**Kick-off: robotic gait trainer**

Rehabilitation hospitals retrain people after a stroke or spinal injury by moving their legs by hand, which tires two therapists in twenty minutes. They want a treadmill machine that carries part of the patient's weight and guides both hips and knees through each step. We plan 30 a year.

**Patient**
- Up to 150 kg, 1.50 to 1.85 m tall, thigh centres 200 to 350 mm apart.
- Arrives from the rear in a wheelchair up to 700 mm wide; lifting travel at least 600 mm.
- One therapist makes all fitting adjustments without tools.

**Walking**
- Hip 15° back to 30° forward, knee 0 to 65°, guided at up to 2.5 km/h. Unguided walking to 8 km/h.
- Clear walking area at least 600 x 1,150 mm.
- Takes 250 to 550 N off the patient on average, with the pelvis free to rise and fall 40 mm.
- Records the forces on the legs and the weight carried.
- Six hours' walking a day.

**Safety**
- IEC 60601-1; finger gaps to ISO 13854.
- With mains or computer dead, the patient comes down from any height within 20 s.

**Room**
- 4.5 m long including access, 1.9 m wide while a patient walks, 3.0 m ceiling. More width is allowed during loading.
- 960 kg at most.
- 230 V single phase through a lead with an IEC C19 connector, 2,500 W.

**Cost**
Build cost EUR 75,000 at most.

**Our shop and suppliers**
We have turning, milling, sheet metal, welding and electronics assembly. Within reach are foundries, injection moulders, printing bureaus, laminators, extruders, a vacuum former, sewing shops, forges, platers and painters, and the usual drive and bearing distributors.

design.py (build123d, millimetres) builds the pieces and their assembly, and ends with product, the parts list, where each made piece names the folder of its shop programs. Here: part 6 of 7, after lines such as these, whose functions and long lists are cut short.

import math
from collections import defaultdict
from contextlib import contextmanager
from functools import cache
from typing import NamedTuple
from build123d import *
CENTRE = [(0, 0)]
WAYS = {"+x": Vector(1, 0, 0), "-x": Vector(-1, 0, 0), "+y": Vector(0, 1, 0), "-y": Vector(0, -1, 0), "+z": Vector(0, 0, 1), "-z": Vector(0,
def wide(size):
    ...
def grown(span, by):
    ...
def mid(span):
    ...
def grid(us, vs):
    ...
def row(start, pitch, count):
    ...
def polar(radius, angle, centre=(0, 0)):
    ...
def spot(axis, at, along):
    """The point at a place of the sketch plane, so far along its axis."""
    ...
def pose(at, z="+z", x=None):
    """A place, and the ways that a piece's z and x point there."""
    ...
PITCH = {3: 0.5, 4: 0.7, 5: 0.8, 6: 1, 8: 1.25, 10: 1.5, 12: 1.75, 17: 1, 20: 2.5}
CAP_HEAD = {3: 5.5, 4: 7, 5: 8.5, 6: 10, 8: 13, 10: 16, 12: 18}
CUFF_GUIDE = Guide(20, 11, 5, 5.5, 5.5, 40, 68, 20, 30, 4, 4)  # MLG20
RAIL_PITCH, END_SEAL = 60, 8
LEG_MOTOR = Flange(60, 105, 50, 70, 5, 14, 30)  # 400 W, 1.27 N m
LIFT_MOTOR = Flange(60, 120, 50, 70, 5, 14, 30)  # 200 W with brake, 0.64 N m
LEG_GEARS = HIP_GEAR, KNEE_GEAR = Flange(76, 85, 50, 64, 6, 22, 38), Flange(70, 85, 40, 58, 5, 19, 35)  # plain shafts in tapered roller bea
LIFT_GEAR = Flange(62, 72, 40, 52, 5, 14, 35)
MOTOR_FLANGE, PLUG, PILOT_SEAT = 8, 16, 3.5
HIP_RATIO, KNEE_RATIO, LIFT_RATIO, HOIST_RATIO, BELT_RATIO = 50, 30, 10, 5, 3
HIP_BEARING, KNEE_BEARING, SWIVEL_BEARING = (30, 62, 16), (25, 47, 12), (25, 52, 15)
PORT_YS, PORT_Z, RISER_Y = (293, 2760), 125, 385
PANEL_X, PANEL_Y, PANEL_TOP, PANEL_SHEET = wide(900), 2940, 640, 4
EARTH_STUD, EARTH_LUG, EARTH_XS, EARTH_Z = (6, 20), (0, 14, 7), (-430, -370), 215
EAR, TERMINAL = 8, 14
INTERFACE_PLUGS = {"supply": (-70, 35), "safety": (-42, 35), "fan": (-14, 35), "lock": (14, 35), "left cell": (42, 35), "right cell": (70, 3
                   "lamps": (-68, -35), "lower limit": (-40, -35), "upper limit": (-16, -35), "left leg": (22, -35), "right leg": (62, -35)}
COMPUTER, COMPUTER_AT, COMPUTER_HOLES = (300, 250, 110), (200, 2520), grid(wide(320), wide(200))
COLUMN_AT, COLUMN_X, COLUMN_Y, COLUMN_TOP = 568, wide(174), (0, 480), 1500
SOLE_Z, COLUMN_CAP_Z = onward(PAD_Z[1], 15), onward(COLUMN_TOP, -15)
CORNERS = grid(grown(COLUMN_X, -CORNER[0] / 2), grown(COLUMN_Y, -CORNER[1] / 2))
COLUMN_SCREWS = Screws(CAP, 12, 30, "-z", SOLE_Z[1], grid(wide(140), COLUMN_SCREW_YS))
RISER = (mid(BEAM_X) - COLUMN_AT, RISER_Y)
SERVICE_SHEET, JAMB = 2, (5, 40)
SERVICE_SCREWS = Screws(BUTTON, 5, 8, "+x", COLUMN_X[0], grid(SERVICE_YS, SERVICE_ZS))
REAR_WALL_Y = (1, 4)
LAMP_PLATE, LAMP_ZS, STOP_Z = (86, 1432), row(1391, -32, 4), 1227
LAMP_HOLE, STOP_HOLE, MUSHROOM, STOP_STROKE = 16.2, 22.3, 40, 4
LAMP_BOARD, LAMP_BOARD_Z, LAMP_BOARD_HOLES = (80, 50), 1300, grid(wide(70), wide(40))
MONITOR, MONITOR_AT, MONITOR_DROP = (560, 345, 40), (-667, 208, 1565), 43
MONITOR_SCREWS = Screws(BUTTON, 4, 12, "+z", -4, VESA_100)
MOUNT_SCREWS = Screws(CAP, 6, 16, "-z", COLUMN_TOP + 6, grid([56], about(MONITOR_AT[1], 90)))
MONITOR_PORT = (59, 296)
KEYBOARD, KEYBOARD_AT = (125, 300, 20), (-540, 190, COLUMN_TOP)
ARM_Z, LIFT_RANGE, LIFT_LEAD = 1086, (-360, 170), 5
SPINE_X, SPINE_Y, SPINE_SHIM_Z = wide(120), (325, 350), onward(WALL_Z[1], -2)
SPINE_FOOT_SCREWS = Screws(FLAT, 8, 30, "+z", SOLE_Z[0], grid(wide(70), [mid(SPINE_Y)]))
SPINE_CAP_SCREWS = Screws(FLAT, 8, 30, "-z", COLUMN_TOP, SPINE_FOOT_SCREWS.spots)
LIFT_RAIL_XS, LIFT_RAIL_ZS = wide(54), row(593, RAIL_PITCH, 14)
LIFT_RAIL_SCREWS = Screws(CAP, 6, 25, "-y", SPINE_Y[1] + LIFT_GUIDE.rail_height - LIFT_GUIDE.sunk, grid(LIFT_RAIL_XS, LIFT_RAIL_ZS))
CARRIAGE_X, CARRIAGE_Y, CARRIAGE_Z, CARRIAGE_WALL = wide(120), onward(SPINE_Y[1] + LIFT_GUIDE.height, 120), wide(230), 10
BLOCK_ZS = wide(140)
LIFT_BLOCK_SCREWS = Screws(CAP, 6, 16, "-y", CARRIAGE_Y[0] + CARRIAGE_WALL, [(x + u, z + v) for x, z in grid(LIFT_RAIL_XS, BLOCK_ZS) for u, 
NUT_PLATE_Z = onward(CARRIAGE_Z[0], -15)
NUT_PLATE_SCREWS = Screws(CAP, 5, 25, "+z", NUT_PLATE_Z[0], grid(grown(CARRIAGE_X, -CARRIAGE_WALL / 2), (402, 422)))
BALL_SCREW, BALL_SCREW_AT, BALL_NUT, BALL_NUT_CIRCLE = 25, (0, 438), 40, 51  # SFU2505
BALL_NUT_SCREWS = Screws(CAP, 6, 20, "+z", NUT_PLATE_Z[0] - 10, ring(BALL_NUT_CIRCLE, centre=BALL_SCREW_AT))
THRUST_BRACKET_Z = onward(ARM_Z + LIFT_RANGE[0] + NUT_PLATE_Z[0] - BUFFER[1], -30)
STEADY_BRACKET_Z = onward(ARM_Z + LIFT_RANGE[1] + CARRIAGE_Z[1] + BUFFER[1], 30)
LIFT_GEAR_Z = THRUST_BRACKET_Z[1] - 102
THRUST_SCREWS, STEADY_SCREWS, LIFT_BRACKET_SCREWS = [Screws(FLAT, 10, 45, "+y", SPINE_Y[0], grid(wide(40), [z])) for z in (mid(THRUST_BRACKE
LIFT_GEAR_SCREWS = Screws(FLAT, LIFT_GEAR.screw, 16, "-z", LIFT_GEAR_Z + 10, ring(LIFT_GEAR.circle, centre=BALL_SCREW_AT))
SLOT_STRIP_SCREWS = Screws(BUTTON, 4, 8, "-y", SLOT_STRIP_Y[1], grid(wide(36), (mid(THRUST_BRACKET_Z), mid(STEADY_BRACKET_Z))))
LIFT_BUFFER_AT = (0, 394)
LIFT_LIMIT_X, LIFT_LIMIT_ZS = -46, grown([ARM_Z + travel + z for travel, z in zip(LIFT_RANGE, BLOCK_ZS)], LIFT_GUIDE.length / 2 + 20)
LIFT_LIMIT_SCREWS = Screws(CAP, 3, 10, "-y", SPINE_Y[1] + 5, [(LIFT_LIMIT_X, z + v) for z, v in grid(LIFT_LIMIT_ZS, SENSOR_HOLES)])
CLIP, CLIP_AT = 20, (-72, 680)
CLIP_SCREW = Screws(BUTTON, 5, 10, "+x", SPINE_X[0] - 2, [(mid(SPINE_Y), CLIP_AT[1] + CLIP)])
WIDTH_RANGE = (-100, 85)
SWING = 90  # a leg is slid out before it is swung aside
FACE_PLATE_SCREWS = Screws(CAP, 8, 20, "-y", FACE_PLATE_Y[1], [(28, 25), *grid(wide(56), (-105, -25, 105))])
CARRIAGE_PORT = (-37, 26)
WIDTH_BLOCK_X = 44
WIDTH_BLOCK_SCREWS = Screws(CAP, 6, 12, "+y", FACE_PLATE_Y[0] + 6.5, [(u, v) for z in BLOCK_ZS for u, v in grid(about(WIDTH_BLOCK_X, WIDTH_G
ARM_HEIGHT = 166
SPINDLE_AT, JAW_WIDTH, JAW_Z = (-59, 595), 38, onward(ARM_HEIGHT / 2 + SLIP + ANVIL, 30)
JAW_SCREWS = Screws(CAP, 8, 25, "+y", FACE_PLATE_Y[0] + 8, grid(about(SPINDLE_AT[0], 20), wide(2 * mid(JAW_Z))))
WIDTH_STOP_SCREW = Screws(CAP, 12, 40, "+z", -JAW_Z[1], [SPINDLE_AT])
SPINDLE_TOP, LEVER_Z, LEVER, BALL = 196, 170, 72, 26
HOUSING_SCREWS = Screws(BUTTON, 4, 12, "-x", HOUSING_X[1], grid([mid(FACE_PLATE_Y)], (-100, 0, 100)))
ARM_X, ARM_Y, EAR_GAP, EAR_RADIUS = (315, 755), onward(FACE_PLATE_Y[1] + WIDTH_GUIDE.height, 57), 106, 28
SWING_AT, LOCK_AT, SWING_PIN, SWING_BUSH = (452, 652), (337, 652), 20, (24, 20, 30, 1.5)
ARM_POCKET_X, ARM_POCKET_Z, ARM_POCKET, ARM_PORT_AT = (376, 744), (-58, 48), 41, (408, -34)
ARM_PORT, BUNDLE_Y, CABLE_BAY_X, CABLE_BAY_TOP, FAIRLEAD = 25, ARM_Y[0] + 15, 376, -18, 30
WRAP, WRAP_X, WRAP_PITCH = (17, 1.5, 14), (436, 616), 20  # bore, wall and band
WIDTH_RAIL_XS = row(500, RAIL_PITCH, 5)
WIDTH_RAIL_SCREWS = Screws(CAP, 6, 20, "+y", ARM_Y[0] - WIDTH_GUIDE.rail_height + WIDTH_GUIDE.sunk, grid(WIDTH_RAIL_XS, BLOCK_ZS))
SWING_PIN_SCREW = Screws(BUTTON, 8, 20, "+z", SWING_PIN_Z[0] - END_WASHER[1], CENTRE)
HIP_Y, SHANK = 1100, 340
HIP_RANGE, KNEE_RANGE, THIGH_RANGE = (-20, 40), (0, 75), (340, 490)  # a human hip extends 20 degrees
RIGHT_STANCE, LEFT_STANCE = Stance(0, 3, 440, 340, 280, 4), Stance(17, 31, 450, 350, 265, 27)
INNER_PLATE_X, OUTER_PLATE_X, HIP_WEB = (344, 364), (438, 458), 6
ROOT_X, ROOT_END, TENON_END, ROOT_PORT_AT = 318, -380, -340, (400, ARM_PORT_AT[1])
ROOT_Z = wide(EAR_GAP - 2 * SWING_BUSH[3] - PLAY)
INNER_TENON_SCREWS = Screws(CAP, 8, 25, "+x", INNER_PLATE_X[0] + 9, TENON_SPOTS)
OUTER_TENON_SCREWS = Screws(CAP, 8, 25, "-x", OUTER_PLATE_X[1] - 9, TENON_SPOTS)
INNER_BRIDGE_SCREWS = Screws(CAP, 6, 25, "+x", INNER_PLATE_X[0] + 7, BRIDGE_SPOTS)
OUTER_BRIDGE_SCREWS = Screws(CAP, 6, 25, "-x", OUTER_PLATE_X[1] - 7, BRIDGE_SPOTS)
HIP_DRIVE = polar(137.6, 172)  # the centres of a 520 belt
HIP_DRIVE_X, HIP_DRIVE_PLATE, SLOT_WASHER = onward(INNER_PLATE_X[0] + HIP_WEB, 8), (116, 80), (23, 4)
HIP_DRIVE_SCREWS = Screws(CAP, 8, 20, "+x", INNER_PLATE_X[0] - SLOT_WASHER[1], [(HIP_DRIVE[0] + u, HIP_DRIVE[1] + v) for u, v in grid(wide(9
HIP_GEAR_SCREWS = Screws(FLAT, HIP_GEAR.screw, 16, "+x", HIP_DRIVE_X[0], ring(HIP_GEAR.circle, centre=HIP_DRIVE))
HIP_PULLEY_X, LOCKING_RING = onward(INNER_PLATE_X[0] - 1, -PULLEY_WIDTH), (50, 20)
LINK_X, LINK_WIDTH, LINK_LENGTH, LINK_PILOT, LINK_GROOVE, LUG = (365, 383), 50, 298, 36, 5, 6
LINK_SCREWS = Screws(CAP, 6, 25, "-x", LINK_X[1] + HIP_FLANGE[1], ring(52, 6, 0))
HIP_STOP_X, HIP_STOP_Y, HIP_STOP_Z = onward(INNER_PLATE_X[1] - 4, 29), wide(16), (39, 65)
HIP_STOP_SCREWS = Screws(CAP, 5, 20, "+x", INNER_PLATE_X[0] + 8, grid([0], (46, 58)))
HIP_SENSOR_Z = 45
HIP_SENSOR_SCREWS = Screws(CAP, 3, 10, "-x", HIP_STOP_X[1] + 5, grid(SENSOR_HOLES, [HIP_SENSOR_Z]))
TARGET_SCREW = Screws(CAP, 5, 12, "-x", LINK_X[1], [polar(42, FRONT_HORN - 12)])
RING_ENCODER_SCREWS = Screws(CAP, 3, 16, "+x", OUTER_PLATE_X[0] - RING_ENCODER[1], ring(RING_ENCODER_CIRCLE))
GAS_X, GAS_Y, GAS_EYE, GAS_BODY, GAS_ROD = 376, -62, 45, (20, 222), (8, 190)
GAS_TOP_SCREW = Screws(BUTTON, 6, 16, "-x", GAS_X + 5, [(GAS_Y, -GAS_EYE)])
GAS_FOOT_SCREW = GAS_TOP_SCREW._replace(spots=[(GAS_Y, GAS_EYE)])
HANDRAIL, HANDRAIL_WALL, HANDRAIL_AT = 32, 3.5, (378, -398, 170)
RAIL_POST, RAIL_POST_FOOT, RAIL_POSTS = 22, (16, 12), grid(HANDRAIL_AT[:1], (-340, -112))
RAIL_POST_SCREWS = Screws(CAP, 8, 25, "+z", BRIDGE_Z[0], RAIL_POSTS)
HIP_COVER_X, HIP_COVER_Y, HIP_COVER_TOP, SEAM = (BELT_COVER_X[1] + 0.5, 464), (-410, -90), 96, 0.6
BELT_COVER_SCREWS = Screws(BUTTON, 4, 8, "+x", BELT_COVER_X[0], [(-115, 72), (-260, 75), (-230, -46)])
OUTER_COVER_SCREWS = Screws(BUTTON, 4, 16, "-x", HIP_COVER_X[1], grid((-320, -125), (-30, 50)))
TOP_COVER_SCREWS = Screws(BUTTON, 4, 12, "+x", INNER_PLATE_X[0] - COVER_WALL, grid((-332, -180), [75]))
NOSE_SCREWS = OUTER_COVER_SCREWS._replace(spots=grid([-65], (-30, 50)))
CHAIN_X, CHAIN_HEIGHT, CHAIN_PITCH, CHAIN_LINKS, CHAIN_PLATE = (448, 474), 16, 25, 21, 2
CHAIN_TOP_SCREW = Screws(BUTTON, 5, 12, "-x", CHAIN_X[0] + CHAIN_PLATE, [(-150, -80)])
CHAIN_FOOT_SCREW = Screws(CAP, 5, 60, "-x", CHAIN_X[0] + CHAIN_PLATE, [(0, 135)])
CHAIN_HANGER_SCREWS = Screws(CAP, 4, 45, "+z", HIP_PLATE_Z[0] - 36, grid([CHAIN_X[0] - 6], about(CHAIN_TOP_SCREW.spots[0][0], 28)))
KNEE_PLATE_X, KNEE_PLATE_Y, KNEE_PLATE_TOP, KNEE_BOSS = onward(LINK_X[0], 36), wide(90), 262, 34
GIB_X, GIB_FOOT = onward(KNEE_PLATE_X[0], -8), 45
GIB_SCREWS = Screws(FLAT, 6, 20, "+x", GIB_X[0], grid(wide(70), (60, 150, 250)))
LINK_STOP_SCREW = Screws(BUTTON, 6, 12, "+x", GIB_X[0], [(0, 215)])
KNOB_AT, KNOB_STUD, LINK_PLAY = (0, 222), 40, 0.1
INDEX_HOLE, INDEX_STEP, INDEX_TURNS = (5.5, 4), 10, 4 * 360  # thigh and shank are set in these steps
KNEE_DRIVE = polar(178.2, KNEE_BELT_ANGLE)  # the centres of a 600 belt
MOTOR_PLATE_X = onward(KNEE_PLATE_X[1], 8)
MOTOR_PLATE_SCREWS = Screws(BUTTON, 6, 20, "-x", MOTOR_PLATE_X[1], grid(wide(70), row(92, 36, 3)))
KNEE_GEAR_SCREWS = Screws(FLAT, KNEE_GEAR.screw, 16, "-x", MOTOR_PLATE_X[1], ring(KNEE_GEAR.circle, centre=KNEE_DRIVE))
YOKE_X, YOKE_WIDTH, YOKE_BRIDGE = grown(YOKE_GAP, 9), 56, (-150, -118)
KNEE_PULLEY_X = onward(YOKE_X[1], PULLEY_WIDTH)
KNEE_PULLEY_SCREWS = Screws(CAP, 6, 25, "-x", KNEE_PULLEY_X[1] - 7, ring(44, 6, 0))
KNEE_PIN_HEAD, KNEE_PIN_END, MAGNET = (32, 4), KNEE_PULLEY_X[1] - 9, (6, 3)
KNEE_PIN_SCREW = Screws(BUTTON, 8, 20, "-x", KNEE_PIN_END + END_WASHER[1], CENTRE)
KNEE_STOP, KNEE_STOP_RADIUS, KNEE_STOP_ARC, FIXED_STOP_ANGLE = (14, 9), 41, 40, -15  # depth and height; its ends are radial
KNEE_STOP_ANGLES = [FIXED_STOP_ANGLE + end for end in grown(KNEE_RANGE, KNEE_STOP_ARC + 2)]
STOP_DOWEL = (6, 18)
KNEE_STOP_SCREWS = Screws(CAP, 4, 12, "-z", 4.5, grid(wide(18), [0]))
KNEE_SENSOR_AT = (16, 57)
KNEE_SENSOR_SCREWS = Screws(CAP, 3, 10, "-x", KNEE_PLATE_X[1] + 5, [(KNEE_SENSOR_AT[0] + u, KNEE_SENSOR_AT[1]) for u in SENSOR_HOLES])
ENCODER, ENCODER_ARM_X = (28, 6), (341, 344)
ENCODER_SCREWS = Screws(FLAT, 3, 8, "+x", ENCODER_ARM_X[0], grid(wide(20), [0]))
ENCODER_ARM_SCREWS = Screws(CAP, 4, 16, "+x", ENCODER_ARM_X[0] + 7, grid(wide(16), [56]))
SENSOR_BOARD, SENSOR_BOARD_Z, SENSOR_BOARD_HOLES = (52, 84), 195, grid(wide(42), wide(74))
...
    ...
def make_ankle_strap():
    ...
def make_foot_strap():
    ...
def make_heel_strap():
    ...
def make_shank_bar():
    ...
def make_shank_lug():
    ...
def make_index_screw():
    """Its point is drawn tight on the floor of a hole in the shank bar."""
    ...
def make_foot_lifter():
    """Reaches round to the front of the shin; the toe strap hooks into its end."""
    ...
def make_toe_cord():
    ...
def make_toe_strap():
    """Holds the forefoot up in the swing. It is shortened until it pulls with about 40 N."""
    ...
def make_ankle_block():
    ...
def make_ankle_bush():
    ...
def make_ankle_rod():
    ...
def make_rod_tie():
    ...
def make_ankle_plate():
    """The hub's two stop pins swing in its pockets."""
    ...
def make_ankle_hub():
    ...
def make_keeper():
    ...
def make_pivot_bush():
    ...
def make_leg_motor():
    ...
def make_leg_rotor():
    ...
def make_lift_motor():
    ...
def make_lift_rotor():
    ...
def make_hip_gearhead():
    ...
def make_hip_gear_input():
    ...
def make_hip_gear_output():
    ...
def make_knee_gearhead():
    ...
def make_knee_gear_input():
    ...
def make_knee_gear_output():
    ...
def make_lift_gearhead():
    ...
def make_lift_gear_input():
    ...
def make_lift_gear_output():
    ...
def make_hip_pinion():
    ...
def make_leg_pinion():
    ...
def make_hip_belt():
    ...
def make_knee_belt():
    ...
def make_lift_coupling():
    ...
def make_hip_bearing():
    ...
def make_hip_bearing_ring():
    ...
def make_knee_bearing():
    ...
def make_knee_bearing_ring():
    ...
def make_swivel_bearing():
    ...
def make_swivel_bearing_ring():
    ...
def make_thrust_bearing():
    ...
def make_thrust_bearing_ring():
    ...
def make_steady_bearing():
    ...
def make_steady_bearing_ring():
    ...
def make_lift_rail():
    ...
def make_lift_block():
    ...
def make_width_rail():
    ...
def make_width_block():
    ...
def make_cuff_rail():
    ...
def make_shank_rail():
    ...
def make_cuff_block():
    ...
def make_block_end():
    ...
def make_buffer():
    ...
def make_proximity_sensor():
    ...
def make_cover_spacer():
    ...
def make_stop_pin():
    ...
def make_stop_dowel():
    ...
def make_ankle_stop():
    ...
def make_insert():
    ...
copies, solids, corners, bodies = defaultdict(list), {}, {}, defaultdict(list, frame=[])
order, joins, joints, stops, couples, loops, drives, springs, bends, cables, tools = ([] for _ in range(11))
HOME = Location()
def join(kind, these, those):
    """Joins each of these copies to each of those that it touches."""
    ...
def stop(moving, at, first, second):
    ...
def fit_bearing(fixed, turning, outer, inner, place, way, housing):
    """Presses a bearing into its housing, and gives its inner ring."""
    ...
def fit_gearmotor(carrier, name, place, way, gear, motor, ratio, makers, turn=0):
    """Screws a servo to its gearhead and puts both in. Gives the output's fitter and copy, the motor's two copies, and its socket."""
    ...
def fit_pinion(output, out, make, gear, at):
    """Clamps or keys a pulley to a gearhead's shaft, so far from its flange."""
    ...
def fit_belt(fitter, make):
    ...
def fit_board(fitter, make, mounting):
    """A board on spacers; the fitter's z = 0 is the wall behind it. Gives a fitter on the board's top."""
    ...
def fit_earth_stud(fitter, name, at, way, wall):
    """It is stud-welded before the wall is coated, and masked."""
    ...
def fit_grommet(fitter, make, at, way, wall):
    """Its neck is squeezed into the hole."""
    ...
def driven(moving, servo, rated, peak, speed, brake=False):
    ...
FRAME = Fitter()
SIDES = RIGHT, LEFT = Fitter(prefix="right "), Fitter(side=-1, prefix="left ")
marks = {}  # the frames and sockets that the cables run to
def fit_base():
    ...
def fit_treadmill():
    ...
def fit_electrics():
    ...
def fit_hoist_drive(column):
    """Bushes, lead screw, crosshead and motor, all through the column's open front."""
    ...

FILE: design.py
def fit_boom():
    mast = FRAME.on("hoist", Pos(COLUMN_AT, 0))
    boom = marks["boom"] = FRAME.on("hoist", Pos(0, SWIVEL_Y, BOOM_FOOT_Z[1]) * Rot(0, 0, BOOM_ANGLE))
    hanger = marks["hanger"] = FRAME.on("swivel", Pos(0, SWIVEL_Y, BOOM_FOOT_Z[1]))
    lever, plunger = boom.on("swivel lock"), boom.on("lock plunger")
    with mast.aside("mast", "+z"):
        upright = mast.put(make_mast)
        join("weld", mast.put(make_mast_foot, "-z") + mast.put(make_mast_head, "+z"), upright)  # TIG
    mast.screw(MAST_SCREWS, then=[("+y", 40), ("-x", 300)])
    with boom.aside("boom", "+z"):
        arm = boom.put(make_boom)
        join("weld", boom.put(make_boom_flange, "-x") + boom.put(make_boom_cap, "+x") + mast.put(make_boom_foot, "-z"), arm)  # MIG
        for x, z, way in zip((BOOM_PORT_X, BOOM_TOP_PORT_X), BOOM_Z, ("-z", "+z")):
            fit_grommet(boom, make_panel_grommet, (x, 0, z), way, arm)
        boom.put(make_lock_plate, "-z")
        boom.screw(LOCK_PLATE_SCREWS)
        collar = Vector(PLUNGER_AT) + WAYS["+x"] * PLUNGER_COLLAR
        with boom.aside("solenoid", "-z"):
            plunger.put(make_plunger, None, Pos(PLUNGER_AT))
            spring = boom.put(make_lock_spring, "+x", pose(collar, "+x"), travel=100)
            boom.put(make_solenoid, "+x")
        boom.screw(SOLENOID_SCREWS)
        boom.put(make_lock_pivot, "-z", Pos(*LOCK_PIVOT))
        with lever.aside("lock lever", "-z"):
            under, over = (lever.at(Pos(LOCK_PIVOT[0], 0, z)) for z in (LOCK_LEVER_Z[0] - ROLLER_SPACER[1], LOCK_LEVER_Z[1]))
            lever.put(make_lock_lever)
            under.put(make_roller_spacer, "-z")
            roller = under.put(make_lock_roller, "-z")
            over.put(make_roller_washer, "+z")
            over.put(make_roller_nut, "+z", Pos(0, 0, ROLLER_WASHER[1]))
        boom.put(make_keeper, "-z", Pos(*LOCK_PIVOT, LOCK_PIVOT_SCREW.heads))
        boom.screw(LOCK_PIVOT_SCREW)
        with boom.aside("swivel bearings", "-x"):
            housing = boom.put(make_swivel_block)
            rings = fit_bearing(boom, hanger, make_swivel_bearing, make_swivel_bearing_ring, HOME, "-z", housing)
            hanger.put(make_swivel_spacer, "+z", Pos(0, 0, SWIVEL_BEARING[2]), travel=BOOM_Z[1])
            rings += fit_bearing(boom, hanger, make_swivel_bearing, make_swivel_bearing_ring, Pos(0, 0, BOOM_Z[1] - SWIVEL_BEARING[2]), "+z", housing)
            pins = boom.put(make_stop_pin, "-z", Pos(0, STOP_PIN_RADIUS, 20 - STOP_PIN[1]))
        boom.screw(SWIVEL_BLOCK_SCREWS)
    mast.screw(BOOM_SCREWS)
    with hanger.aside("hanger", "-z"):
        join("press", rings, hanger.put(make_swivel_shaft))
        hanger.put(make_cross_plate, "+z")
        disc = hanger.put(make_notched_disc, "+z")
        pins += hanger.put(make_stop_pin, "+z", Pos(*DISC_PIN_AT, DISC_Z[0]))
        join("press", pins, housing + disc)
        hanger.screw(SWIVEL_HEAD_SCREWS)
        for end in (hanger, hanger.at(Rot(0, 0, 180))):
            end.put(make_hanger_bar, "+x")
            end.screw(HANGER_BAR_SCREWS)
            end.put(make_weighing_cell, "-z", Pos(mid(HANGER_BAR_X), 0, HANGER_HOLE_Z))
            end.screw(WEIGH_SCREW)
    hanger.put(make_swivel_washer, "+z", Pos(0, 0, BOOM_Z[1]))
    hanger.put(make_lock_nut, "+z", pose((0, 0, BOOM_Z[1] + SWIVEL_WASHER), "-z"))
    sprung = hanger.on("float")
    for side in (1, -1):
        place = Pos(side * mid(HANGER_BAR_X), 0, HANGER_HOLE_Z - WEIGH_CELL)
        unit = hanger.step([hanger.copy(make_hanger_case, place), sprung.copy(make_hanger_rod, place)], "-z", travel=30)
    hanger.joint("slide", sprung, place.position, "-z", range=(0, FLOAT), holds_by=unit, after={"hoist": HOIST_RANGE[1]})
    for end in (0, FLOAT):
        stop(sprung, end, *unit[::-1])
    patient, (x, y, z) = FRAME.on("float", Pos(0, SWIVEL_Y)), HARNESS_RING_AT
    patient.put(make_harness_ring, "-y", *[Pos(side * x, y, z) for side in (1, -1)])
    patient.put(make_harness, in_place="threaded")
    boom.joint("hinge", lever, (*LOCK_PIVOT, mid(LOCK_LEVER_Z)), "-z", range=(0, LOCK_LIFT))
    boom.joint("slide", plunger, PLUNGER_AT, "+x")
    loops.append({"between": [lever.body, plunger.body], "type": "slot", "at": boom.point(*PLUNGER_AT[:2], mid(LOCK_LEVER_Z)), "axis": boom.way("+z"), "along": boom.way("+y")})
    springs.append({"copy": spring[0], "from": [boom.body, boom.point(SOLENOID_X[0], *PLUNGER_AT[1:])], "to": [plunger.body, boom.point(collar)]})
    boom.joint("hinge", hanger, (0, 0, 0), "+z", range=SWIVEL_RANGE, holds_by=roller + disc, after={lever.body: LOCK_LIFT, "hoist": HOIST_RANGE[1]})
    for end in SWIVEL_RANGE:
        stop(hanger, end, *pins)
    tools.append({"on": "Cross plate-1", "at": hanger.point(0, 0, CROSS_PLATE_Z[0]), "payload_kg": 150})


def drawn_up(side):
    """The lowest part of the lift's stroke is for the children's legs; the adult leg gets there only set short, with its knee bent."""
    stance = side.hand(RIGHT_STANCE, LEFT_STANCE)
    settings = {"thigh lock": INDEX_TURNS, "thigh length": THIGH_RANGE[0] - stance.thigh, "shank lock": INDEX_TURNS, "shank length": shank_settings(stance)[0],
                "hip": -stance.hip, "knee": KNEE_RANGE[1] - stance.knee}
    return {side.prefix + name: value for name, value in settings.items()}


def fit_lift(column):
    """The spine with rails, carriage, ball screw and motor is built on a bench, and slides into the column's front."""
    lift = column.on("lift", Pos(0, 0, ARM_Z))
    screw = column.on("lift drive", Pos(*BALL_SCREW_AT))
    with column.aside("lift unit", "+y"):
        column.put(make_spine)
        column.put(make_lift_rail, "+y", *[pose((x, SPINE_Y[1], LIFT_RAIL_ZS[0]), "+y", "+z") for x in LIFT_RAIL_XS])
        column.screw(LIFT_RAIL_SCREWS)
        lift.put(make_lift_block, "+z", *[pose((x, SPINE_Y[1], z), "+y", "+z") for x, z in grid(LIFT_RAIL_XS, BLOCK_ZS)], travel=450)
        carriage = lift.put(lift.hand(make_right_carriage, make_left_carriage), "+y")
        lift.screw(LIFT_BLOCK_SCREWS)
        fit_grommet(lift, make_long_grommet, spot("y", CARRIAGE_PORT, CARRIAGE_Y[1]), "+y", carriage)
        plate = lift.put(make_nut_plate, "-z")
        lift.screw(NUT_PLATE_SCREWS)
        spindle, nut = column.step([screw.copy(make_ball_screw), lift.copy(make_ball_nut, Pos(*BALL_SCREW_AT, NUT_PLATE_Z[0]))], "-z")
        lift.screw(BALL_NUT_SCREWS)
        with column.aside("thrust bracket", "-z"):
            rings = fit_bearing(column, screw, make_thrust_bearing, make_thrust_bearing_ring, Pos(*BALL_SCREW_AT, LOCK_NUT_Z), "+z", column.put(make_thrust_bracket))
            stop(lift, LIFT_RANGE[0], plate[0], *column.put(make_buffer, "+z", Pos(*LIFT_BUFFER_AT, THRUST_BRACKET_Z[1])))
        with column.aside("steady bracket", "+z"):
            rings += fit_bearing(column, screw, make_steady_bearing, make_steady_bearing_ring, Pos(*BALL_SCREW_AT, STEADY_BRACKET_Z[0]), "-z", column.put(make_steady_bracket))
            stop(lift, LIFT_RANGE[1], carriage[0], *column.put(make_buffer, "-z", pose((*LIFT_BUFFER_AT, STEADY_BRACKET_Z[0]), "-z")))
        column.screw(THRUST_SCREWS, STEADY_SCREWS)
        join("press", rings, [spindle])
        screw.put(make_lock_nut, "-z", Pos(0, 0, LOCK_NUT_Z))
        coupler = screw.put(make_lift_coupling, "-z", pose((0, 0, LIFT_COUPLING_Z), "+z", "-x"))
        with column.aside("lift motor", "-z"):
            column.put(make_lift_motor_bracket)
            _, out, servo, marks[column.prefix + "lift motor"] = fit_gearmotor(column, "lift", pose((*BALL_SCREW_AT, LIFT_GEAR_Z), "+z", "-x"), "-z", LIFT_GEAR, LIFT_MOTOR, LIFT_RATIO,
                                                                               (make_lift_gearhead, make_lift_gear_input, make_lift_gear_output, make_lift_motor, make_lift_rotor))
            column.screw(LIFT_GEAR_SCREWS)
        column.screw(LIFT_BRACKET_SCREWS)
        join("clamp", coupler, [spindle, out])
        column.put(make_proximity_sensor, "+y", *[pose((LIFT_LIMIT_X, SPINE_Y[1], z), "+y", way) for z, way in zip(LIFT_LIMIT_ZS, ("+z", "-z"))])
        column.screw(LIFT_LIMIT_SCREWS)
        strip = column.put(make_slot_strip, "-z")
        column.screw(SLOT_STRIP_SCREWS)
        brushes = [name for make in (make_right_brush, make_left_brush) for name in FRAME.put(make, "+z", Pos(column.point(0, 0, 0)))]
        join("glue", brushes, strip)
        bends.extend(grid(brushes, carriage))
        if column.side > 0:
            column.put(make_proximity_sensor, "-y", *[pose((0, SPINE_Y[0], z), "-y", "-x") for z in LIMIT_ZS])
            column.screw(LIMIT_SCREWS)
        else:
            marks["lamp board"] = fit_board(FRAME.at(pose((-COLUMN_AT, SPINE_Y[0], LAMP_BOARD_Z), "-y")), make_lamp_board, LAMP_BOARD_HOLES)
    column.put(make_spine_shim, "-x", travel=200)
    column.screw(SPINE_FOOT_SCREWS, SPINE_CAP_SCREWS)
    column.joint("slide", lift, (0, CARRIAGE_Y[0], 0), "+z", range=LIFT_RANGE, after=drawn_up(column))
    couples.append({"follows": screw.body, "drive": lift.body, "ratio": -column.side * 360 / LIFT_LEAD, "between": [spindle, nut], "unit": True})
    driven(lift, servo, 1500, 4500, 25, brake=True)


def fit_controls(column):
    """Lamps and stop button in the left column's rear wall."""
    column.put(make_lamp_plate, "-y")
    outside, inside = [[pose((0, y, z), way) for z in (*LAMP_ZS, STOP_Z)] for y, way in ((0, "-y"), (REAR_WALL_Y[1], "+y"))]
    holders = column.put(make_lamp_holder, "-y", *outside[:-1])
    column.put(make_lamp_nut, "+y", *inside[:-1], travel=30)
    for make, place in zip((make_green_lamp, make_green_lamp, make_amber_lamp, make_red_lamp), outside):
        join("press", column.put(make, "-y", place), holders)
    button = column._replace(body="stop button")
    switch = column.step([column.copy(make_stop_switch, outside[-1]), button.copy(make_stop_mushroom, outside[-1])], "-y")
    column.put(make_stop_contacts, "+y", inside[-1], travel=30)
    column.joint("slide", button, (0, 0, STOP_Z), "+y", range=(0, STOP_STROKE), holds_by=switch)


def fit_column(side):
    column = side.at(Pos(COLUMN_AT, 0))
    with column.aside("column", "+z"):
        # MIG stitches from the inside
        sole = column.put(side.hand(make_right_sole_plate, make_left_sole_plate))
        fit_earth_stud(column, side.prefix + "column", (-30, 145, SOLE_Z[1]), "+z", sole)
        posts = column.put(make_corner_post, "+z", *[Pos(*at) for at in CORNERS])
        walls = column.put(side.hand(make_rescue_wall, make_outer_wall), "+x") + column.put(side.hand(make_rear_wall, make_lamp_wall), "-y") + column.put(make_jamb, "-x")
        walls += column.put(make_jamb, "-x", Pos(2 * (COLUMN_X[0] + SERVICE_SHEET) + JAMB[0], COLUMN_Y[1]) * Rot(0, 0, 180))
        if side is RIGHT:
            join("weld", column.put(make_bearing_shelf, "+z"), posts + walls)
        cap = column.put(side.hand(make_right_column_cap, make_left_column_cap), "+z")
        join("weld", posts + walls, sole + cap)
        join("weld", walls, posts)
        side.hand(fit_hoist_drive, fit_controls)(column)
        fit_lift(column)
    column.screw(COLUMN_SCREWS, then=[("+z", COLUMN_TOP - SOLE_Z[1])])
    join("press", column.put(make_cap_plug, "+z", *[Pos(*at, COLUMN_TOP) for at in COLUMN_SCREWS.spots]), cap)
    fit_grommet(column, make_beam_grommet, (*RISER, SOLE_Z[1]), "+z", sole)
    fit_grommet(column, side.hand(make_blind_grommet, make_long_grommet), (*side.hand(LEAD_SCREW_AT, MONITOR_PORT), COLUMN_TOP), "+z", cap)
    column.put(make_cable_clip, "-x")
    column.screw(CLIP_SCREW, then=[("-x", 100)])


def fit_arm(side):
    """Face plate, width beam and clamp; then the whole leg is pinned into the clevis."""
    lift, beam = side.on("lift", Pos(COLUMN_AT, 0, ARM_Z)), side.on("width", Pos(0, 0, ARM_Z))
    clamp, lock = lift.on("width clamp", Pos(*SPINDLE_AT)), beam.on("swing lock", Pos(*LOCK_AT, ARM_HEIGHT / 2))
    with lift.aside("face plate", "+y", travel=100):
        lift.put(side.hand(make_right_face_plate, make_left_face_plate))
        lift.put(make_width_block, "+y", *[pose((WIDTH_BLOCK_X, ARM_Y[0], z), "-y") for z in BLOCK_ZS])
        jaws = lift.put(make_clamp_jaw, "+y", HOME, Pos(0, 0, -2 * mid(JAW_Z)))
        join("glue", lift.put(make_anvil, "+z"), jaws)
        lift.screw(WIDTH_BLOCK_SCREWS, JAW_SCREWS)
    lift.screw(FACE_PLATE_SCREWS)
    lift.put(side.hand(make_right_carriage_cover, make_left_carriage_cover), "+y", travel=200)
    lift.screw(HOUSING_SCREWS)
    with beam.aside("width beam", "-x", travel=300):
        bar = beam.put(side.hand(make_right_width_beam, make_left_width_beam))
        beam.put(make_width_rail, "-y", *[pose((WIDTH_RAIL_XS[0], ARM_Y[0], z), "-y") for z in BLOCK_ZS])
        beam.screw(WIDTH_RAIL_SCREWS)
    beam.put(make_spiral_wrap, None, pose((WRAP_X[0], BUNDLE_Y, ARM_PORT_AT[1]), "+x"), in_place="wound")
    dog = lift.screw(WIDTH_STOP_SCREW)
    spindle = clamp.put(make_clamp_spindle, "+z")
    handle = clamp.at(pose((0, 0, LEVER_Z), "-x"))
    join("press", handle.put(make_clamp_lever, "+z", travel=30), handle.put(make_ball_knob, "+z", Pos(0, 0, LEVER)))
    lift.joint("screw", clamp, (0, 0, JAW_Z[1]), side.hand("+z", "-z"), pitch=PITCH[12], range=(0, 90))
    lift.joint("slide", beam, (COLUMN_AT + WIDTH_BLOCK_X, ARM_Y[0], 0), "+x", range=WIDTH_RANGE, holds_by=spindle + bar, after={clamp.body: 90})
    for end in WIDTH_RANGE:
        stop(beam, end, *bar, *dog)

    hip = marks[side.prefix + "hip"] = side.on("swing", Pos(0, HIP_Y, ARM_Z))
    with hip.aside("leg", "+y", travel=100):
        root = fit_leg(hip, side.hand(RIGHT_STANCE, LEFT_STANCE))
    pivot = beam.at(Pos(*SWING_AT))
    pivot.put(make_swing_pin, "+z", travel=200)
    pivot.put(make_end_washer, "-z", Pos(0, 0, SWING_PIN_SCREW.heads), travel=20)
    pivot.screw(SWING_PIN_SCREW, then=[("-z", 20)])
    knob = lock.put(make_swing_knob, "+z", travel=60)
    turns = 4 * 360
    beam.joint("screw", lock, (0, 0, 0), side.hand("+z", "-z"), pitch=PITCH[12], range=(0, turns))
    beam.joint("hinge", hip, (SWING_AT[0], SWING_AT[1] - HIP_Y, 0), "-z", range=(0, SWING), holds_by=knob + root, after={lock.body: turns})
    for end in (0, SWING):
        stop(hip, end, *root, *bar)


def raised(side, settings):
    """A leg's lengths are set with the patient lifted clear of the belt."""
    return {"hoist": HOIST_RANGE[1], side.prefix + "lift": settings[1]}


def fit_leg(hip, stance):
    root, link, thigh = fit_hip(hip, stance)
    housing = marks[hip.prefix + "housing"] = thigh.on("thigh length", Pos(0, 0, -stance.thigh))
    with housing.aside("lower leg", "-z"):
        fit_knee(housing, stance)
    pin = housing.screw(LINK_STOP_SCREW)
    marks[hip.prefix + "sensor board"] = fit_board(housing.at(pose((GIB_X[0], 0, SENSOR_BOARD_Z), "-x", "-y")), make_sensor_board, SENSOR_BOARD_HOLES)
    with housing.aside("gas spring", "-y"):
        housing.step([thigh.copy(make_gas_spring, Pos(GAS_X, GAS_Y, -GAS_EYE)), housing.copy(make_gas_spring_rod, Pos(GAS_X, GAS_Y, GAS_EYE))])
        housing.put(make_grommet, "+z", Pos(GAS_X, GAS_Y, THIGH_COVER_TOP), travel=200)
    thigh.screw(GAS_TOP_SCREW)
    housing.screw(GAS_FOOT_SCREW)

    covers = housing.put(hip.hand(make_right_inner_thigh_cover, make_left_inner_thigh_cover), "-x")
    join("press", housing.put(make_insert, "+x", pose((GAS_X - SEAM / 2, *SEAM_SCREWS.spots[0]), "+x")), covers)  # it is melted in
    housing.put(make_motor_cap, path=[housing.way("+x") * 4, housing.way("+z") * 100])
    housing.put(hip.hand(make_right_outer_thigh_cover, make_left_outer_thigh_cover), "+x")
    housing.screw(INNER_THIGH_SCREWS, OUTER_THIGH_SCREWS, SEAM_SCREWS)
    lock = housing.on("thigh lock", pose((LINK_X[1] + KNOB_STUD, *KNOB_AT), "+x"))
    knob = lock.put(make_thigh_knob, "+z")
    housing.joint("screw", lock, (0, 0, 0), hip.hand("+z", "-z"), pitch=PITCH[8], range=(0, INDEX_TURNS))
    settings = [length - stance.thigh for length in THIGH_RANGE]
    thigh.joint("slide", housing, (mid(LINK_X), *KNOB_AT), "-z", range=settings, holds_by=knob + link, after={lock.body: INDEX_TURNS} | raised(hip, settings))
    for end in settings:
        stop(housing, end, *pin, *link)
    fit_thigh_cuff(housing, stance)

    hip.put(hip.hand(make_right_top_cover, make_left_top_cover), "-x")
    hip.put(hip.hand(make_right_outer_cover, make_left_outer_cover), "+x")
    hip.put(hip.hand(make_right_nose_cover, make_left_nose_cover), "+y")
    hip.screw(TOP_COVER_SCREWS, OUTER_COVER_SCREWS, NOSE_SCREWS)
    hip.put(make_cover_spacer, "-x", *[pose((INNER_PLATE_X[0], *at), "-x") for at in BELT_COVER_SCREWS.spots])
    hip.put(hip.hand(make_right_belt_cover, make_left_belt_cover), "-x")
    hip.screw(BELT_COVER_SCREWS)
    fit_chain(hip, housing)
    return root

def fit_hip(hip, stance):
    thigh = hip.on("hip", Rot(stance.hip, 0, 0))
    plate = hip.put(hip.hand(make_right_inner_hip_plate, make_left_inner_hip_plate))
    rings = fit_bearing(hip, thigh, make_hip_bearing, make_hip_bearing_ring, pose((INNER_PLATE_X[1], 0, 0), "-x"), "+x", plate)
    with hip.aside("hip motor", "+x"):
        hip.put(make_hip_drive_plate)
        output, out, servo, marks[hip.prefix + "hip motor"] = fit_gearmotor(hip, "hip", pose((HIP_DRIVE_X[1], *HIP_DRIVE), "-x"), "+x", HIP_GEAR, LEG_MOTOR, HIP_RATIO,
                                                                          (make_hip_gearhead, make_hip_gear_input, make_hip_gear_output, make_leg_motor, make_leg_rotor), turn=90)
        hip.screw(HIP_GEAR_SCREWS)
    hip.put(make_hip_stop, "+x")
    hip.put(make_slot_washer, "-x", *[pose((INNER_PLATE_X[0], *at), "-x") for at in HIP_DRIVE_SCREWS.spots])
    hip.screw(HIP_DRIVE_SCREWS, HIP_STOP_SCREWS)
    with thigh.aside("hip shaft", "+x"):
        axle = thigh.put(make_hip_shaft)
        link = thigh.put(hip.hand(make_right_thigh_link, make_left_thigh_link), "-x")
        thigh.screw(LINK_SCREWS, TARGET_SCREW)
        join("glue", thigh.put(make_hip_encoder_ring, "+x", pose((OUTER_PLATE_X[0], 0, 0), "-x")), axle)  # retaining compound
    hip.put(make_proximity_sensor, "+x", pose((HIP_STOP_X[1], 0, HIP_SENSOR_Z), "+x"))
    hip.screw(HIP_SENSOR_SCREWS)
    with hip.aside("root block", "+x"):
        root = hip.put(hip.hand(make_right_root_block, make_left_root_block))
        fit_grommet(hip, make_panel_grommet, spot("y", ROOT_PORT_AT, TENON_END), "+y", root)
        for z, way in zip(ROOT_Z, ("-z", "+z")):
            join("press", hip.put(make_swing_bush, way, pose((SWING_AT[0], SWING_AT[1] - HIP_Y, z), way)), root)
    with hip.aside("handrail", "+x"):
        rail, path = hip.at(Pos(HANDRAIL_AT)), handrail_path()
        grip = rail.put(hip.hand(make_right_handrail, make_left_handrail))
        ends = [name for at, way in ((0, -1), (1, 1)) for name in rail.at(Location(Plane(path @ at, z_dir=path % at * way))).put(make_handrail_end, "+z")]
        join("weld", ends + hip.put(make_handrail_post, "-z", *[Pos(*at) for at in RAIL_POSTS]), grip)  # TIG, polished
        hip.put(hip.hand(make_right_bridge, make_left_bridge), "-z")
        hip.screw(RAIL_POST_SCREWS)
    with hip.aside("outer hip plate", "+x"):
        plate = hip.put(hip.hand(make_right_outer_hip_plate, make_left_outer_hip_plate))
        hip.put(make_hip_shim, "-x", pose((OUTER_PLATE_X[0] + HIP_BEARING[2], 0, 0), "+x"), travel=30)
        rings += fit_bearing(hip, thigh, make_hip_bearing, make_hip_bearing_ring, pose((OUTER_PLATE_X[0], 0, 0), "+x"), "-x", plate)
        hip.put(make_hip_encoder, "-x", pose((OUTER_PLATE_X[0], 0, 0), "-x"))
        hip.screw(RING_ENCODER_SCREWS)
    hip.screw(INNER_TENON_SCREWS, INNER_BRIDGE_SCREWS, OUTER_TENON_SCREWS, OUTER_BRIDGE_SCREWS)
    join("press", rings, axle)
    wheel = thigh.put(make_hip_pulley, "-x")
    join("clamp", thigh.put(make_locking_ring, "-x", pose((HIP_PULLEY_X[0], 0, 0), "+x")), axle + wheel)
    pinion = fit_pinion(output, out, make_hip_pinion, HIP_GEAR, HIP_DRIVE_X[1] - mid(HIP_PULLEY_X))
    hip.joint("hinge", thigh, (mid(LINK_X), 0, 0), "+x", range=[end - stance.hip for end in HIP_RANGE], after={hip.prefix + "thigh length": 0})
    couples.append({"follows": output.body, "drive": thigh.body, "between": pinion + wheel, "belt": fit_belt(hip, make_hip_belt)})
    driven(thigh, servo, 112, 160, 150)
    return root, link, thigh


def fit_knee(housing, stance):
    knee = housing.on("knee", Rot(-stance.knee, 0, 0))
    plate = housing.put(housing.hand(make_right_knee_plate, make_left_knee_plate))
    rings = fit_bearing(housing, knee, make_knee_bearing, make_knee_bearing_ring, pose((KNEE_PLATE_X[0], 0, 0), "+x"), "-x", plate)
    knee.put(make_knee_spacer, "+x", pose((KNEE_PLATE_X[0] + KNEE_BEARING[2], 0, 0), "+x"))
    rings += fit_bearing(housing, knee, make_knee_bearing, make_knee_bearing_ring, pose((KNEE_PLATE_X[1], 0, 0), "-x"), "+x", plate)
    with housing.aside("gib plate", "-x"):
        housing.put(housing.hand(make_right_gib_plate, make_left_gib_plate))
        housing.put(make_cuff_post, "-x", *[Pos(0, *at) for at in CUFF_POSTS])
        housing.screw(CUFF_POST_SCREWS)
    housing.put(housing.hand(make_right_knee_motor_plate, make_left_knee_motor_plate), "+x")
    housing.screw(GIB_SCREWS, MOTOR_PLATE_SCREWS)
    output, out, servo, marks[housing.prefix + "knee motor"] = fit_gearmotor(housing, "knee", pose((KNEE_PLATE_X[1], *KNEE_DRIVE), "+x", "-z"), "-x", KNEE_GEAR, LEG_MOTOR, KNEE_RATIO,
                                                                           (make_knee_gearhead, make_knee_gear_input, make_knee_gear_output, make_leg_motor, make_leg_rotor), turn=90)
    housing.put(make_proximity_sensor, "+x", pose((KNEE_PLATE_X[1], *KNEE_SENSOR_AT), "+x"))
    housing.screw(KNEE_GEAR_SCREWS, KNEE_SENSOR_SCREWS)
    fit_knee_stop(housing.at(Rot(FIXED_STOP_ANGLE, 0, 0) * pose((KNEE_PLATE_X[1], 0, KNEE_STOP_RADIUS), "+x")), plate)
    for x, way in zip(KNEE_PLATE_X, ("-x", "+x")):
        knee.put(make_shim, way, pose((x, 0, 0), way))
    yoke = knee.put(housing.hand(make_right_knee_yoke, make_left_knee_yoke), "-z")
    join("press", rings + yoke, knee.put(make_knee_pin, "-x"))
    with knee.aside("knee pulley", "+x"):
        wheel = knee.put(make_knee_pulley)
        for angle in KNEE_STOP_ANGLES:
            fit_knee_stop(knee.at(Rot(angle, 0, 0) * pose((KNEE_PULLEY_X[0], 0, KNEE_STOP_RADIUS), "-x", "-y")), wheel)
    knee.put(make_end_washer, "+x", pose((KNEE_PIN_END, 0, 0), "+x"))
    knee.screw(KNEE_PULLEY_SCREWS, KNEE_PIN_SCREW)
    join("glue", knee.put(make_encoder_magnet, "-x", pose((YOKE_X[0] - KNEE_PIN_HEAD[1], 0, 0), "+x")), bodies[knee.body])
    with housing.aside("knee encoder", "-x"):
        housing.put(make_encoder_arm)
        housing.put(make_knee_encoder, "+x", pose((ENCODER_ARM_X[1], 0, 0), "+x"))
        housing.screw(ENCODER_SCREWS)
    housing.screw(ENCODER_ARM_SCREWS)
    pinion = fit_pinion(output, out, make_leg_pinion, KNEE_GEAR, mid(KNEE_PULLEY_X) - KNEE_PLATE_X[1])
    housing.joint("hinge", knee, (mid(KNEE_PLATE_X), 0, 0), "-x", range=[end - stance.knee for end in KNEE_RANGE])
    couples.append({"follows": output.body, "drive": knee.body, "between": pinion + wheel, "belt": fit_belt(housing, make_knee_belt)})
    driven(knee, servo, 68, 100, 300)
    fit_shank(knee, stance)


def fit_knee_stop(fitter, carrier):
    join("press", fitter.put(make_stop_dowel, "+z", Pos(0, 0, KNEE_STOP[1] - STOP_DOWEL[1])), carrier)
    fitter.put(make_knee_stop, "+z")
    fitter.screw(KNEE_STOP_SCREWS)


def cuff_block(fitter):
    """The copies of a miniature block: its steel body and its two blue end plates."""
    return [fitter.copy(make_cuff_block), *[fitter.copy(make_block_end, Pos(x, 0)) for x in wide(CUFF_GUIDE.length - END_SEAL)]]


def travel_between(screws, block_at):
    """How far a block can go each way before it meets the head of a stop screw."""
    return grown([z - block_at for _, z in screws.spots], -(CUFF_GUIDE.length + CAP_HEAD[screws.d]) / 2)


def shank_settings(stance):
    return travel_between(SHANK_STOP_SCREWS, SHANK_BLOCK_Z + stance.shank - SHANK)


def fit_shank(knee, stance):
    shank = knee.on("shank length", Pos(0, 0, SHANK - stance.shank))
    foot = shank.at(Pos(0, 0, -SHANK))
    slide = foot.on("ankle slide", Pos(stance.ankle, 0))
    ankle = marks[knee.prefix + "ankle"] = slide.on("ankle")
    marks[knee.prefix + "shank"], marks[knee.prefix + "knee"] = shank, knee
    with shank.aside("shank", "-x"):
        bar = shank.put(make_shank_bar)
        shank.put(make_shank_rail, "+x", pose((SHANK_BAR_X[1], 0, SHANK_RAIL_ZS[0]), "+x", "+z"))
        shank.screw(SHANK_RAIL_SCREWS)
        _, *ends = knee.step(cuff_block(knee.at(pose((SHANK_BAR_X[1], 0, SHANK_BLOCK_Z), "+x", "+z"))), "+z")
        heads = shank.screw(SHANK_STOP_SCREWS)
    knee.put(make_shank_lug, "+y", travel=30)
    knee.screw(SHANK_BLOCK_SCREWS, SHANK_LUG_SCREWS)
    lock = knee.on("shank lock", pose(spot("y", INDEX_HOLES[0], BAR_WIDTH / 2), "+y"))
    thumb = lock.put(make_index_screw, "+z")
    knee.joint("screw", lock, (0, 0, 0), knee.hand("+z", "-z"), pitch=PITCH[8], range=(0, INDEX_TURNS))
    lifter = shank.put(make_foot_lifter, "-x")
    shank.screw(LIFTER_SCREWS)
    cord = shank.copy(make_toe_cord, Pos(*LIFTER_EYE, TOE_CORD_Z) * Rot(0, 0, LIFTER_BEND))
    shank.step([cord, shank.copy(make_toe_strap, Pos(0, LIFTER_EYE[1]))], in_place="tied")
    join("tie", [cord], lifter)
    settings = shank_settings(stance)  # it locks at the index holes only
    knee.joint("slide", shank, (SHANK_BAR_X[1], 0, SHANK_BLOCK_Z), "-z", range=settings, holds_by=thumb + bar, after={lock.body: INDEX_TURNS} | raised(knee, settings))
    for at, end, head in zip(settings, ends, heads):
        stop(shank, at, head, end)

    holder = foot.put(make_ankle_block, "-x")
    foot.screw(ANKLE_BLOCK_SCREWS)
    bushes = foot.put(make_ankle_bush, "-x", *[pose((ANKLE_BLOCK_X[0], *at), "+x") for at in ANKLE_RODS])
    join("press", bushes, holder)
    with slide.aside("ankle", "-x"):
        plate = slide.put(make_ankle_plate)
        slide.put(make_ankle_rod, "+x", *[Pos(0, *at) for at in ANKLE_RODS])
        slide.screw(ANKLE_PLATE_SCREWS)
        join("press", slide.put(make_pivot_bush, "-x", pose((ANKLE_PLATE_X[0], 0, 0), "-x")), plate)
        with ankle.aside("ankle cuff", "-x"):
            hub = ankle.put(make_ankle_hub)
            pins = ankle.put(make_ankle_stop, "-x", *[pose((ANKLE_HUB_X[0], *at), "+x") for at in ANKLE_STOPS])
            join("press", pins, hub)
            cuff = ankle.at(Pos(ANKLE_HUB_X[0] - LOAD_CELL[1], 0))
            pad = fit_cuff(cuff, ANKLE_CUFF, ANKLE_BUCKLE_ANGLE, make_ankle_shell, make_ankle_pad, make_ankle_strap)
            stirrup = cuff.put(make_foot_strap, "-z")
            join("glue", stirrup, pad)  # it is sewn to the pad's jersey facing
            join("sew", cuff.put(make_heel_strap, "-y"), stirrup)
        ankle.put(make_keeper, "+x", pose((ANKLE_PLATE_X[1], 0, 0), "+x"))
        ankle.screw(ANKLE_PIN_SCREW)
    tie = slide.put(make_rod_tie, "+x")
    slide.screw(ROD_TIE_SCREWS)
    floats = (ANKLE_BLOCK_X[0] + ANKLE_BUSH[1] - ANKLE_ROD_X[1] - stance.ankle, ANKLE_BLOCK_X[0] - ANKLE_ROD_X[0] - stance.ankle)
    shank.joint("slide", slide, (ANKLE_BLOCK_X[1], *ANKLE_RODS[0]), "+x", range=floats, holds_by="load")
    stop(slide, floats[0], tie[0], bushes[0])
    stop(slide, floats[1], plate[0], holder[0])
    slide.joint("hinge", ankle, (mid(ANKLE_PLATE_X), 0, 0), "+x", range=ANKLE_RANGE, holds_by="load")  # the cuff follows the shin
    for end in ANKLE_RANGE:
        stop(ankle, end, pins[0], *plate)
    tools.append({"on": hub[0], "at": cuff.point(-ANKLE_CUFF[0] - CUFF_BOSS, 0, 0), "payload_kg": 10.5})  # at the ankle, this has the moment of a 24 kg leg


def fit_cuff(cuff, size, buckle_angle, make_shell, make_pad, make_strap):
    """Load cell, plate, shell, pad and strap; gives the pad."""
    cuff.put(make_cuff_cell, "-x", pose((0, 0, 0), "+x"))
    cuff.screw(CUFF_CELL_SCREWS)
    cuff.put(make_cuff_plate, "-x")
    cuff.screw(CUFF_PLATE_SCREWS)
    shell = cuff.put(make_shell, "-x", travel=20)
    cuff.put(make_washer, "-x", *[pose((SHELL_SCREWS.heads, *at), "+x") for at in SHELL_SCREWS.spots], travel=20)
    cuff.screw(SHELL_SCREWS)
    pad = cuff.put(make_pad, "-z")
    cuff.at(Pos(-size[0] - CUFF_BOSS, 0, mid(size[3])) * Rot(0, 0, buckle_angle) * Pos(size[0] + CUFF_SHELL, 0)).put(make_buckle, "+x")
    strap = cuff.put(make_strap, in_place="threaded")
    join("glue", pad + strap, shell)  # hook tape keeps both on the shell while the cuff is open
    return pad


def fit_thigh_cuff(housing, stance):
    slider = marks[housing.prefix + "cuff"] = housing.on("cuff", Pos(0, 0, stance.cuff))
    bar = housing.put(make_cuff_bar, "-x")
    housing.screw(CUFF_BAR_SCREWS)
    housing.put(make_cuff_rail, "-x", pose((CUFF_BAR_X[0], 0, CUFF_RAIL_ZS[0]), "-x", "+z"))
    housing.screw(CUFF_RAIL_SCREWS)
    _, *ends = slider.step(cuff_block(slider.at(pose((CUFF_BAR_X[0], 0, 0), "-x", "+z"))), "+z", travel=140)
    heads = housing.screw(CUFF_STOP_SCREWS)
    cuff = slider.at(Pos(CUFF_BRACKET_X[0] - LOAD_CELL[1], 0))
    slider.put(make_cuff_bracket, "-x")
    slider.screw(CUFF_BRACKET_SCREWS)
    thumb = slider.put(make_thumb_screw, "+y", pose((mid(CUFF_BAR_X), CUFF_POST[0] / 2, 0), "+y"))
    fit_cuff(cuff, THIGH_CUFF, THIGH_BUCKLE_ANGLE, make_thigh_shell, make_thigh_pad, make_thigh_strap)
    settings = travel_between(CUFF_STOP_SCREWS, stance.cuff)
    housing.joint("slide", slider, (CUFF_BAR_X[0], 0, 0), "+z", range=settings, holds_by=thumb + bar)
    for at, end, head in zip(settings, ends, heads):
        stop(slider, at, end, head)


def chain_pins(start, end, heading):
    """Where the pins of a chain lie that hangs down from start, and comes up to end at that heading: (point, heading) for each."""
    turns = [1 if CHAIN_LINKS - 10 <= k < CHAIN_LINKS - 1 else 0 for k in range(CHAIN_LINKS + 1)]
    turns = [turn * math.radians(heading + 90) / sum(turns) for turn in turns]
    for _ in range(30):
        pins, point, way = [], Vector(start), -90
        for turn in turns:
            way += math.degrees(turn)
            pins.append((point, way))
            point += Vector(polar(CHAIN_PITCH, way))
        # The least further bending that brings the last pin home
        miss = Vector(end) - pins[-1][0]
        levers = [Vector(-(pins[-1][0] - pin).Y, (pins[-1][0] - pin).X, 1) for pin, _ in pins]
        a, b, c = (sum((lever * tuple(lever)[k] for lever in levers), Vector()) for k in range(3))
        pull = Vector(miss.dot(b.cross(c)), miss.dot(c.cross(a)), miss.dot(a.cross(b))) / a.dot(b.cross(c))
        turns = [turn + lever.dot(pull) for turn, lever in zip(turns, levers)]
    return pins


def fit_chain(hip, housing):
    hip.put(make_chain_hanger, "-z", travel=40)
    hip.screw(CHAIN_HANGER_SCREWS)
    housing.put(make_chain_post, "+x", pose((MOTOR_PLATE_X[1], *CHAIN_FOOT_SCREW.spots[0]), "+x"))
    (top_y, top_z), (foot_y, foot_z) = CHAIN_TOP_SCREW.spots[0], CHAIN_FOOT_SCREW.spots[0]
    foot = hip.frame.inverse() * housing.frame * Pos(0, foot_y, foot_z - CHAIN_PITCH)
    pins = chain_pins((top_y, top_z - CHAIN_PITCH), (foot.position.Y, foot.position.Z), 90 + foot.orientation.X)
    places = [pose((mid(CHAIN_X), point.X, point.Y), "+x") * Rot(0, 0, way) for point, way in pins]
    links = marks[hip.prefix + "chain"] = [hip.on(f"chain link {k + 1}", place) for k, place in enumerate(places[:-1])]
    tail = hip.at(places[-1])._replace(body=housing.body)
    hip.put(make_chain_head, "+x", pose((mid(CHAIN_X), top_y, top_z), "+x", "-z"))
    hip.screw(CHAIN_TOP_SCREW)
    for before, link in zip([hip, *links], links):
        link.put(make_chain_link, in_place="opened")
        before.joint("hinge", link, (0, 0, 0), "+z", range=(-45, 45), limp=True)
    tail.put(make_chain_tail, in_place="opened")
    housing.screw(CHAIN_FOOT_SCREW)
    loops.append({"between": [links[-1].body, housing.body], "at": tail.point(0, 0, 0), "axis": tail.way("+z")})


def fit_monitor():
    column = LEFT.at(Pos(COLUMN_AT, 0))
    monitor = FRAME.at(pose(MONITOR_AT, "-x", "-y"))
    column.put(make_monitor_mount, "+z")
    column.screw(MOUNT_SCREWS)
    monitor.step([monitor.copy(make_monitor), monitor.copy(make_monitor_face)], "+z")
    monitor.screw(MONITOR_SCREWS)
    join("rests", FRAME.put(make_keyboard, "+z", Pos(KEYBOARD_AT)), ["Left column cap-1"])


def fit_trainer():
    fit_base()
    fit_treadmill()
    fit_electrics()
    for side in SIDES:
        fit_column(side)
    for side in SIDES:
        fit_arm(side)
    fit_boom()
    for column in (side.at(Pos(COLUMN_AT, 0)) for side in SIDES):
        column.put(make_service_panel, "-x", travel=100)
        column.screw(SERVICE_SCREWS)
    fit_monitor()


# ---------------------------------------------------------------- Cables: a way is a list of (body, corner point)

MOTOR_CABLE, BUS_CABLE, CORD, LEAD = 7, 6, 5, 3
EARTH, ORANGE, GREEN, VIOLET, PALE, DARK = "#b8c822 rubber", "#e8832a rubber", "#5fb944 rubber", "#6a3fa0 rubber", "#c4c4c0 rubber", "black rubber"
YELLOW, SAFETY_TERMINAL = "#e8c81e rubber", 10.5  # the stop circuit's leads, and where they enter a drive
WIRING_Y, WALL_X = PORT_YS[1], CLIP_AT[0]  # where the cables cross the hood, and climb inside a column's service panel
BEAM_LANES = [(0, y, z) for y, z in grid(*[row(-11.4, 7.6, 4)] * 2)]
ARM_LANES = [(x, y, 0) for x, y in (*grid(wide(7.4), wide(7.4)), *CENTRE)]


def corners_of(way):
    """Each corner's body and point, and the headings into and out of it."""
    headings = [(b - a).normalized() for (_, a), (_, b) in zip(way, way[1:])]
    return [(*corner, into, out) for corner, into, out in zip(way, headings[:1] + headings, headings + headings[-1:])]


def lane(way, offset):
    """The way of one cable of a bundle: its offset at the start is carried round the corners."""
    moved, offset = [], Vector(offset)
    for body, point, into, out in corners_of(way):
        mitre = (into + out).normalized()
        moved.append((body, point + offset - into * (offset.dot(mitre) / into.dot(mitre))))
        offset -= mitre * 2 * offset.dot(mitre)
    return moved


def cable(d, finish, way):
    """Lays a cable along a way, with bends of a little over three diameters' radius."""
    through = []
    for body, point, into, out in corners_of([b for a, b in zip([None, *way], way) if not a or (a[1] - b[1]).length > 1]):
        reach = 3.2 * d * math.tan(math.radians(into.get_angle(out)) / 2)
        for at, heading in ((point - into * reach, into), (point + out * reach, out)):
            if not through or (at - through[-1][1]).length > 1:
                through.append([body, at, heading])
    cables.append({"d": d, "finish": finish, "through": through})


def terminal(size, at, end, u=0):
    """A point on the upper (1) or lower (-1) terminal block of a unit on the drive panel."""
    return Vector(at[0] + u, PANEL_Y - size[2] - TERMINAL, at[1] + end * (size[1] - TERMINAL) / 2)


def interface(name):
    return marks["interface"].point(*INTERFACE_PLUGS[name], 0)


def earth_lug(name):
    return marks[name + " earth"].point(EARTH_LUG)


def computer_port(k, z=PORT_Z):
    return Vector(COMPUTER_AT[0] - 120 + 20 * k, COMPUTER_AT[1] + COMPUTER[1] / 2, z)


def plug(board, at, height):
    """The last of a way: straight down into a board's socket."""
    return board.via((*at, height), (*at, 0))


def socket(motor, way="+y"):
    """The last of a way: into a motor's swivelling socket."""
    return marks[motor].via(WAYS[way] * (PLUG / 2 + 22.5), WAYS[way] * (PLUG / 2))


def patch(d, finish, a, b, y=WIRING_Y):
    """A cable between two terminals that both face the plane at y."""
    (ax, _, az), (bx, _, bz) = a, b
    cable(d, finish, FRAME.via(a, (ax, y, az), (bx, y, bz), b))
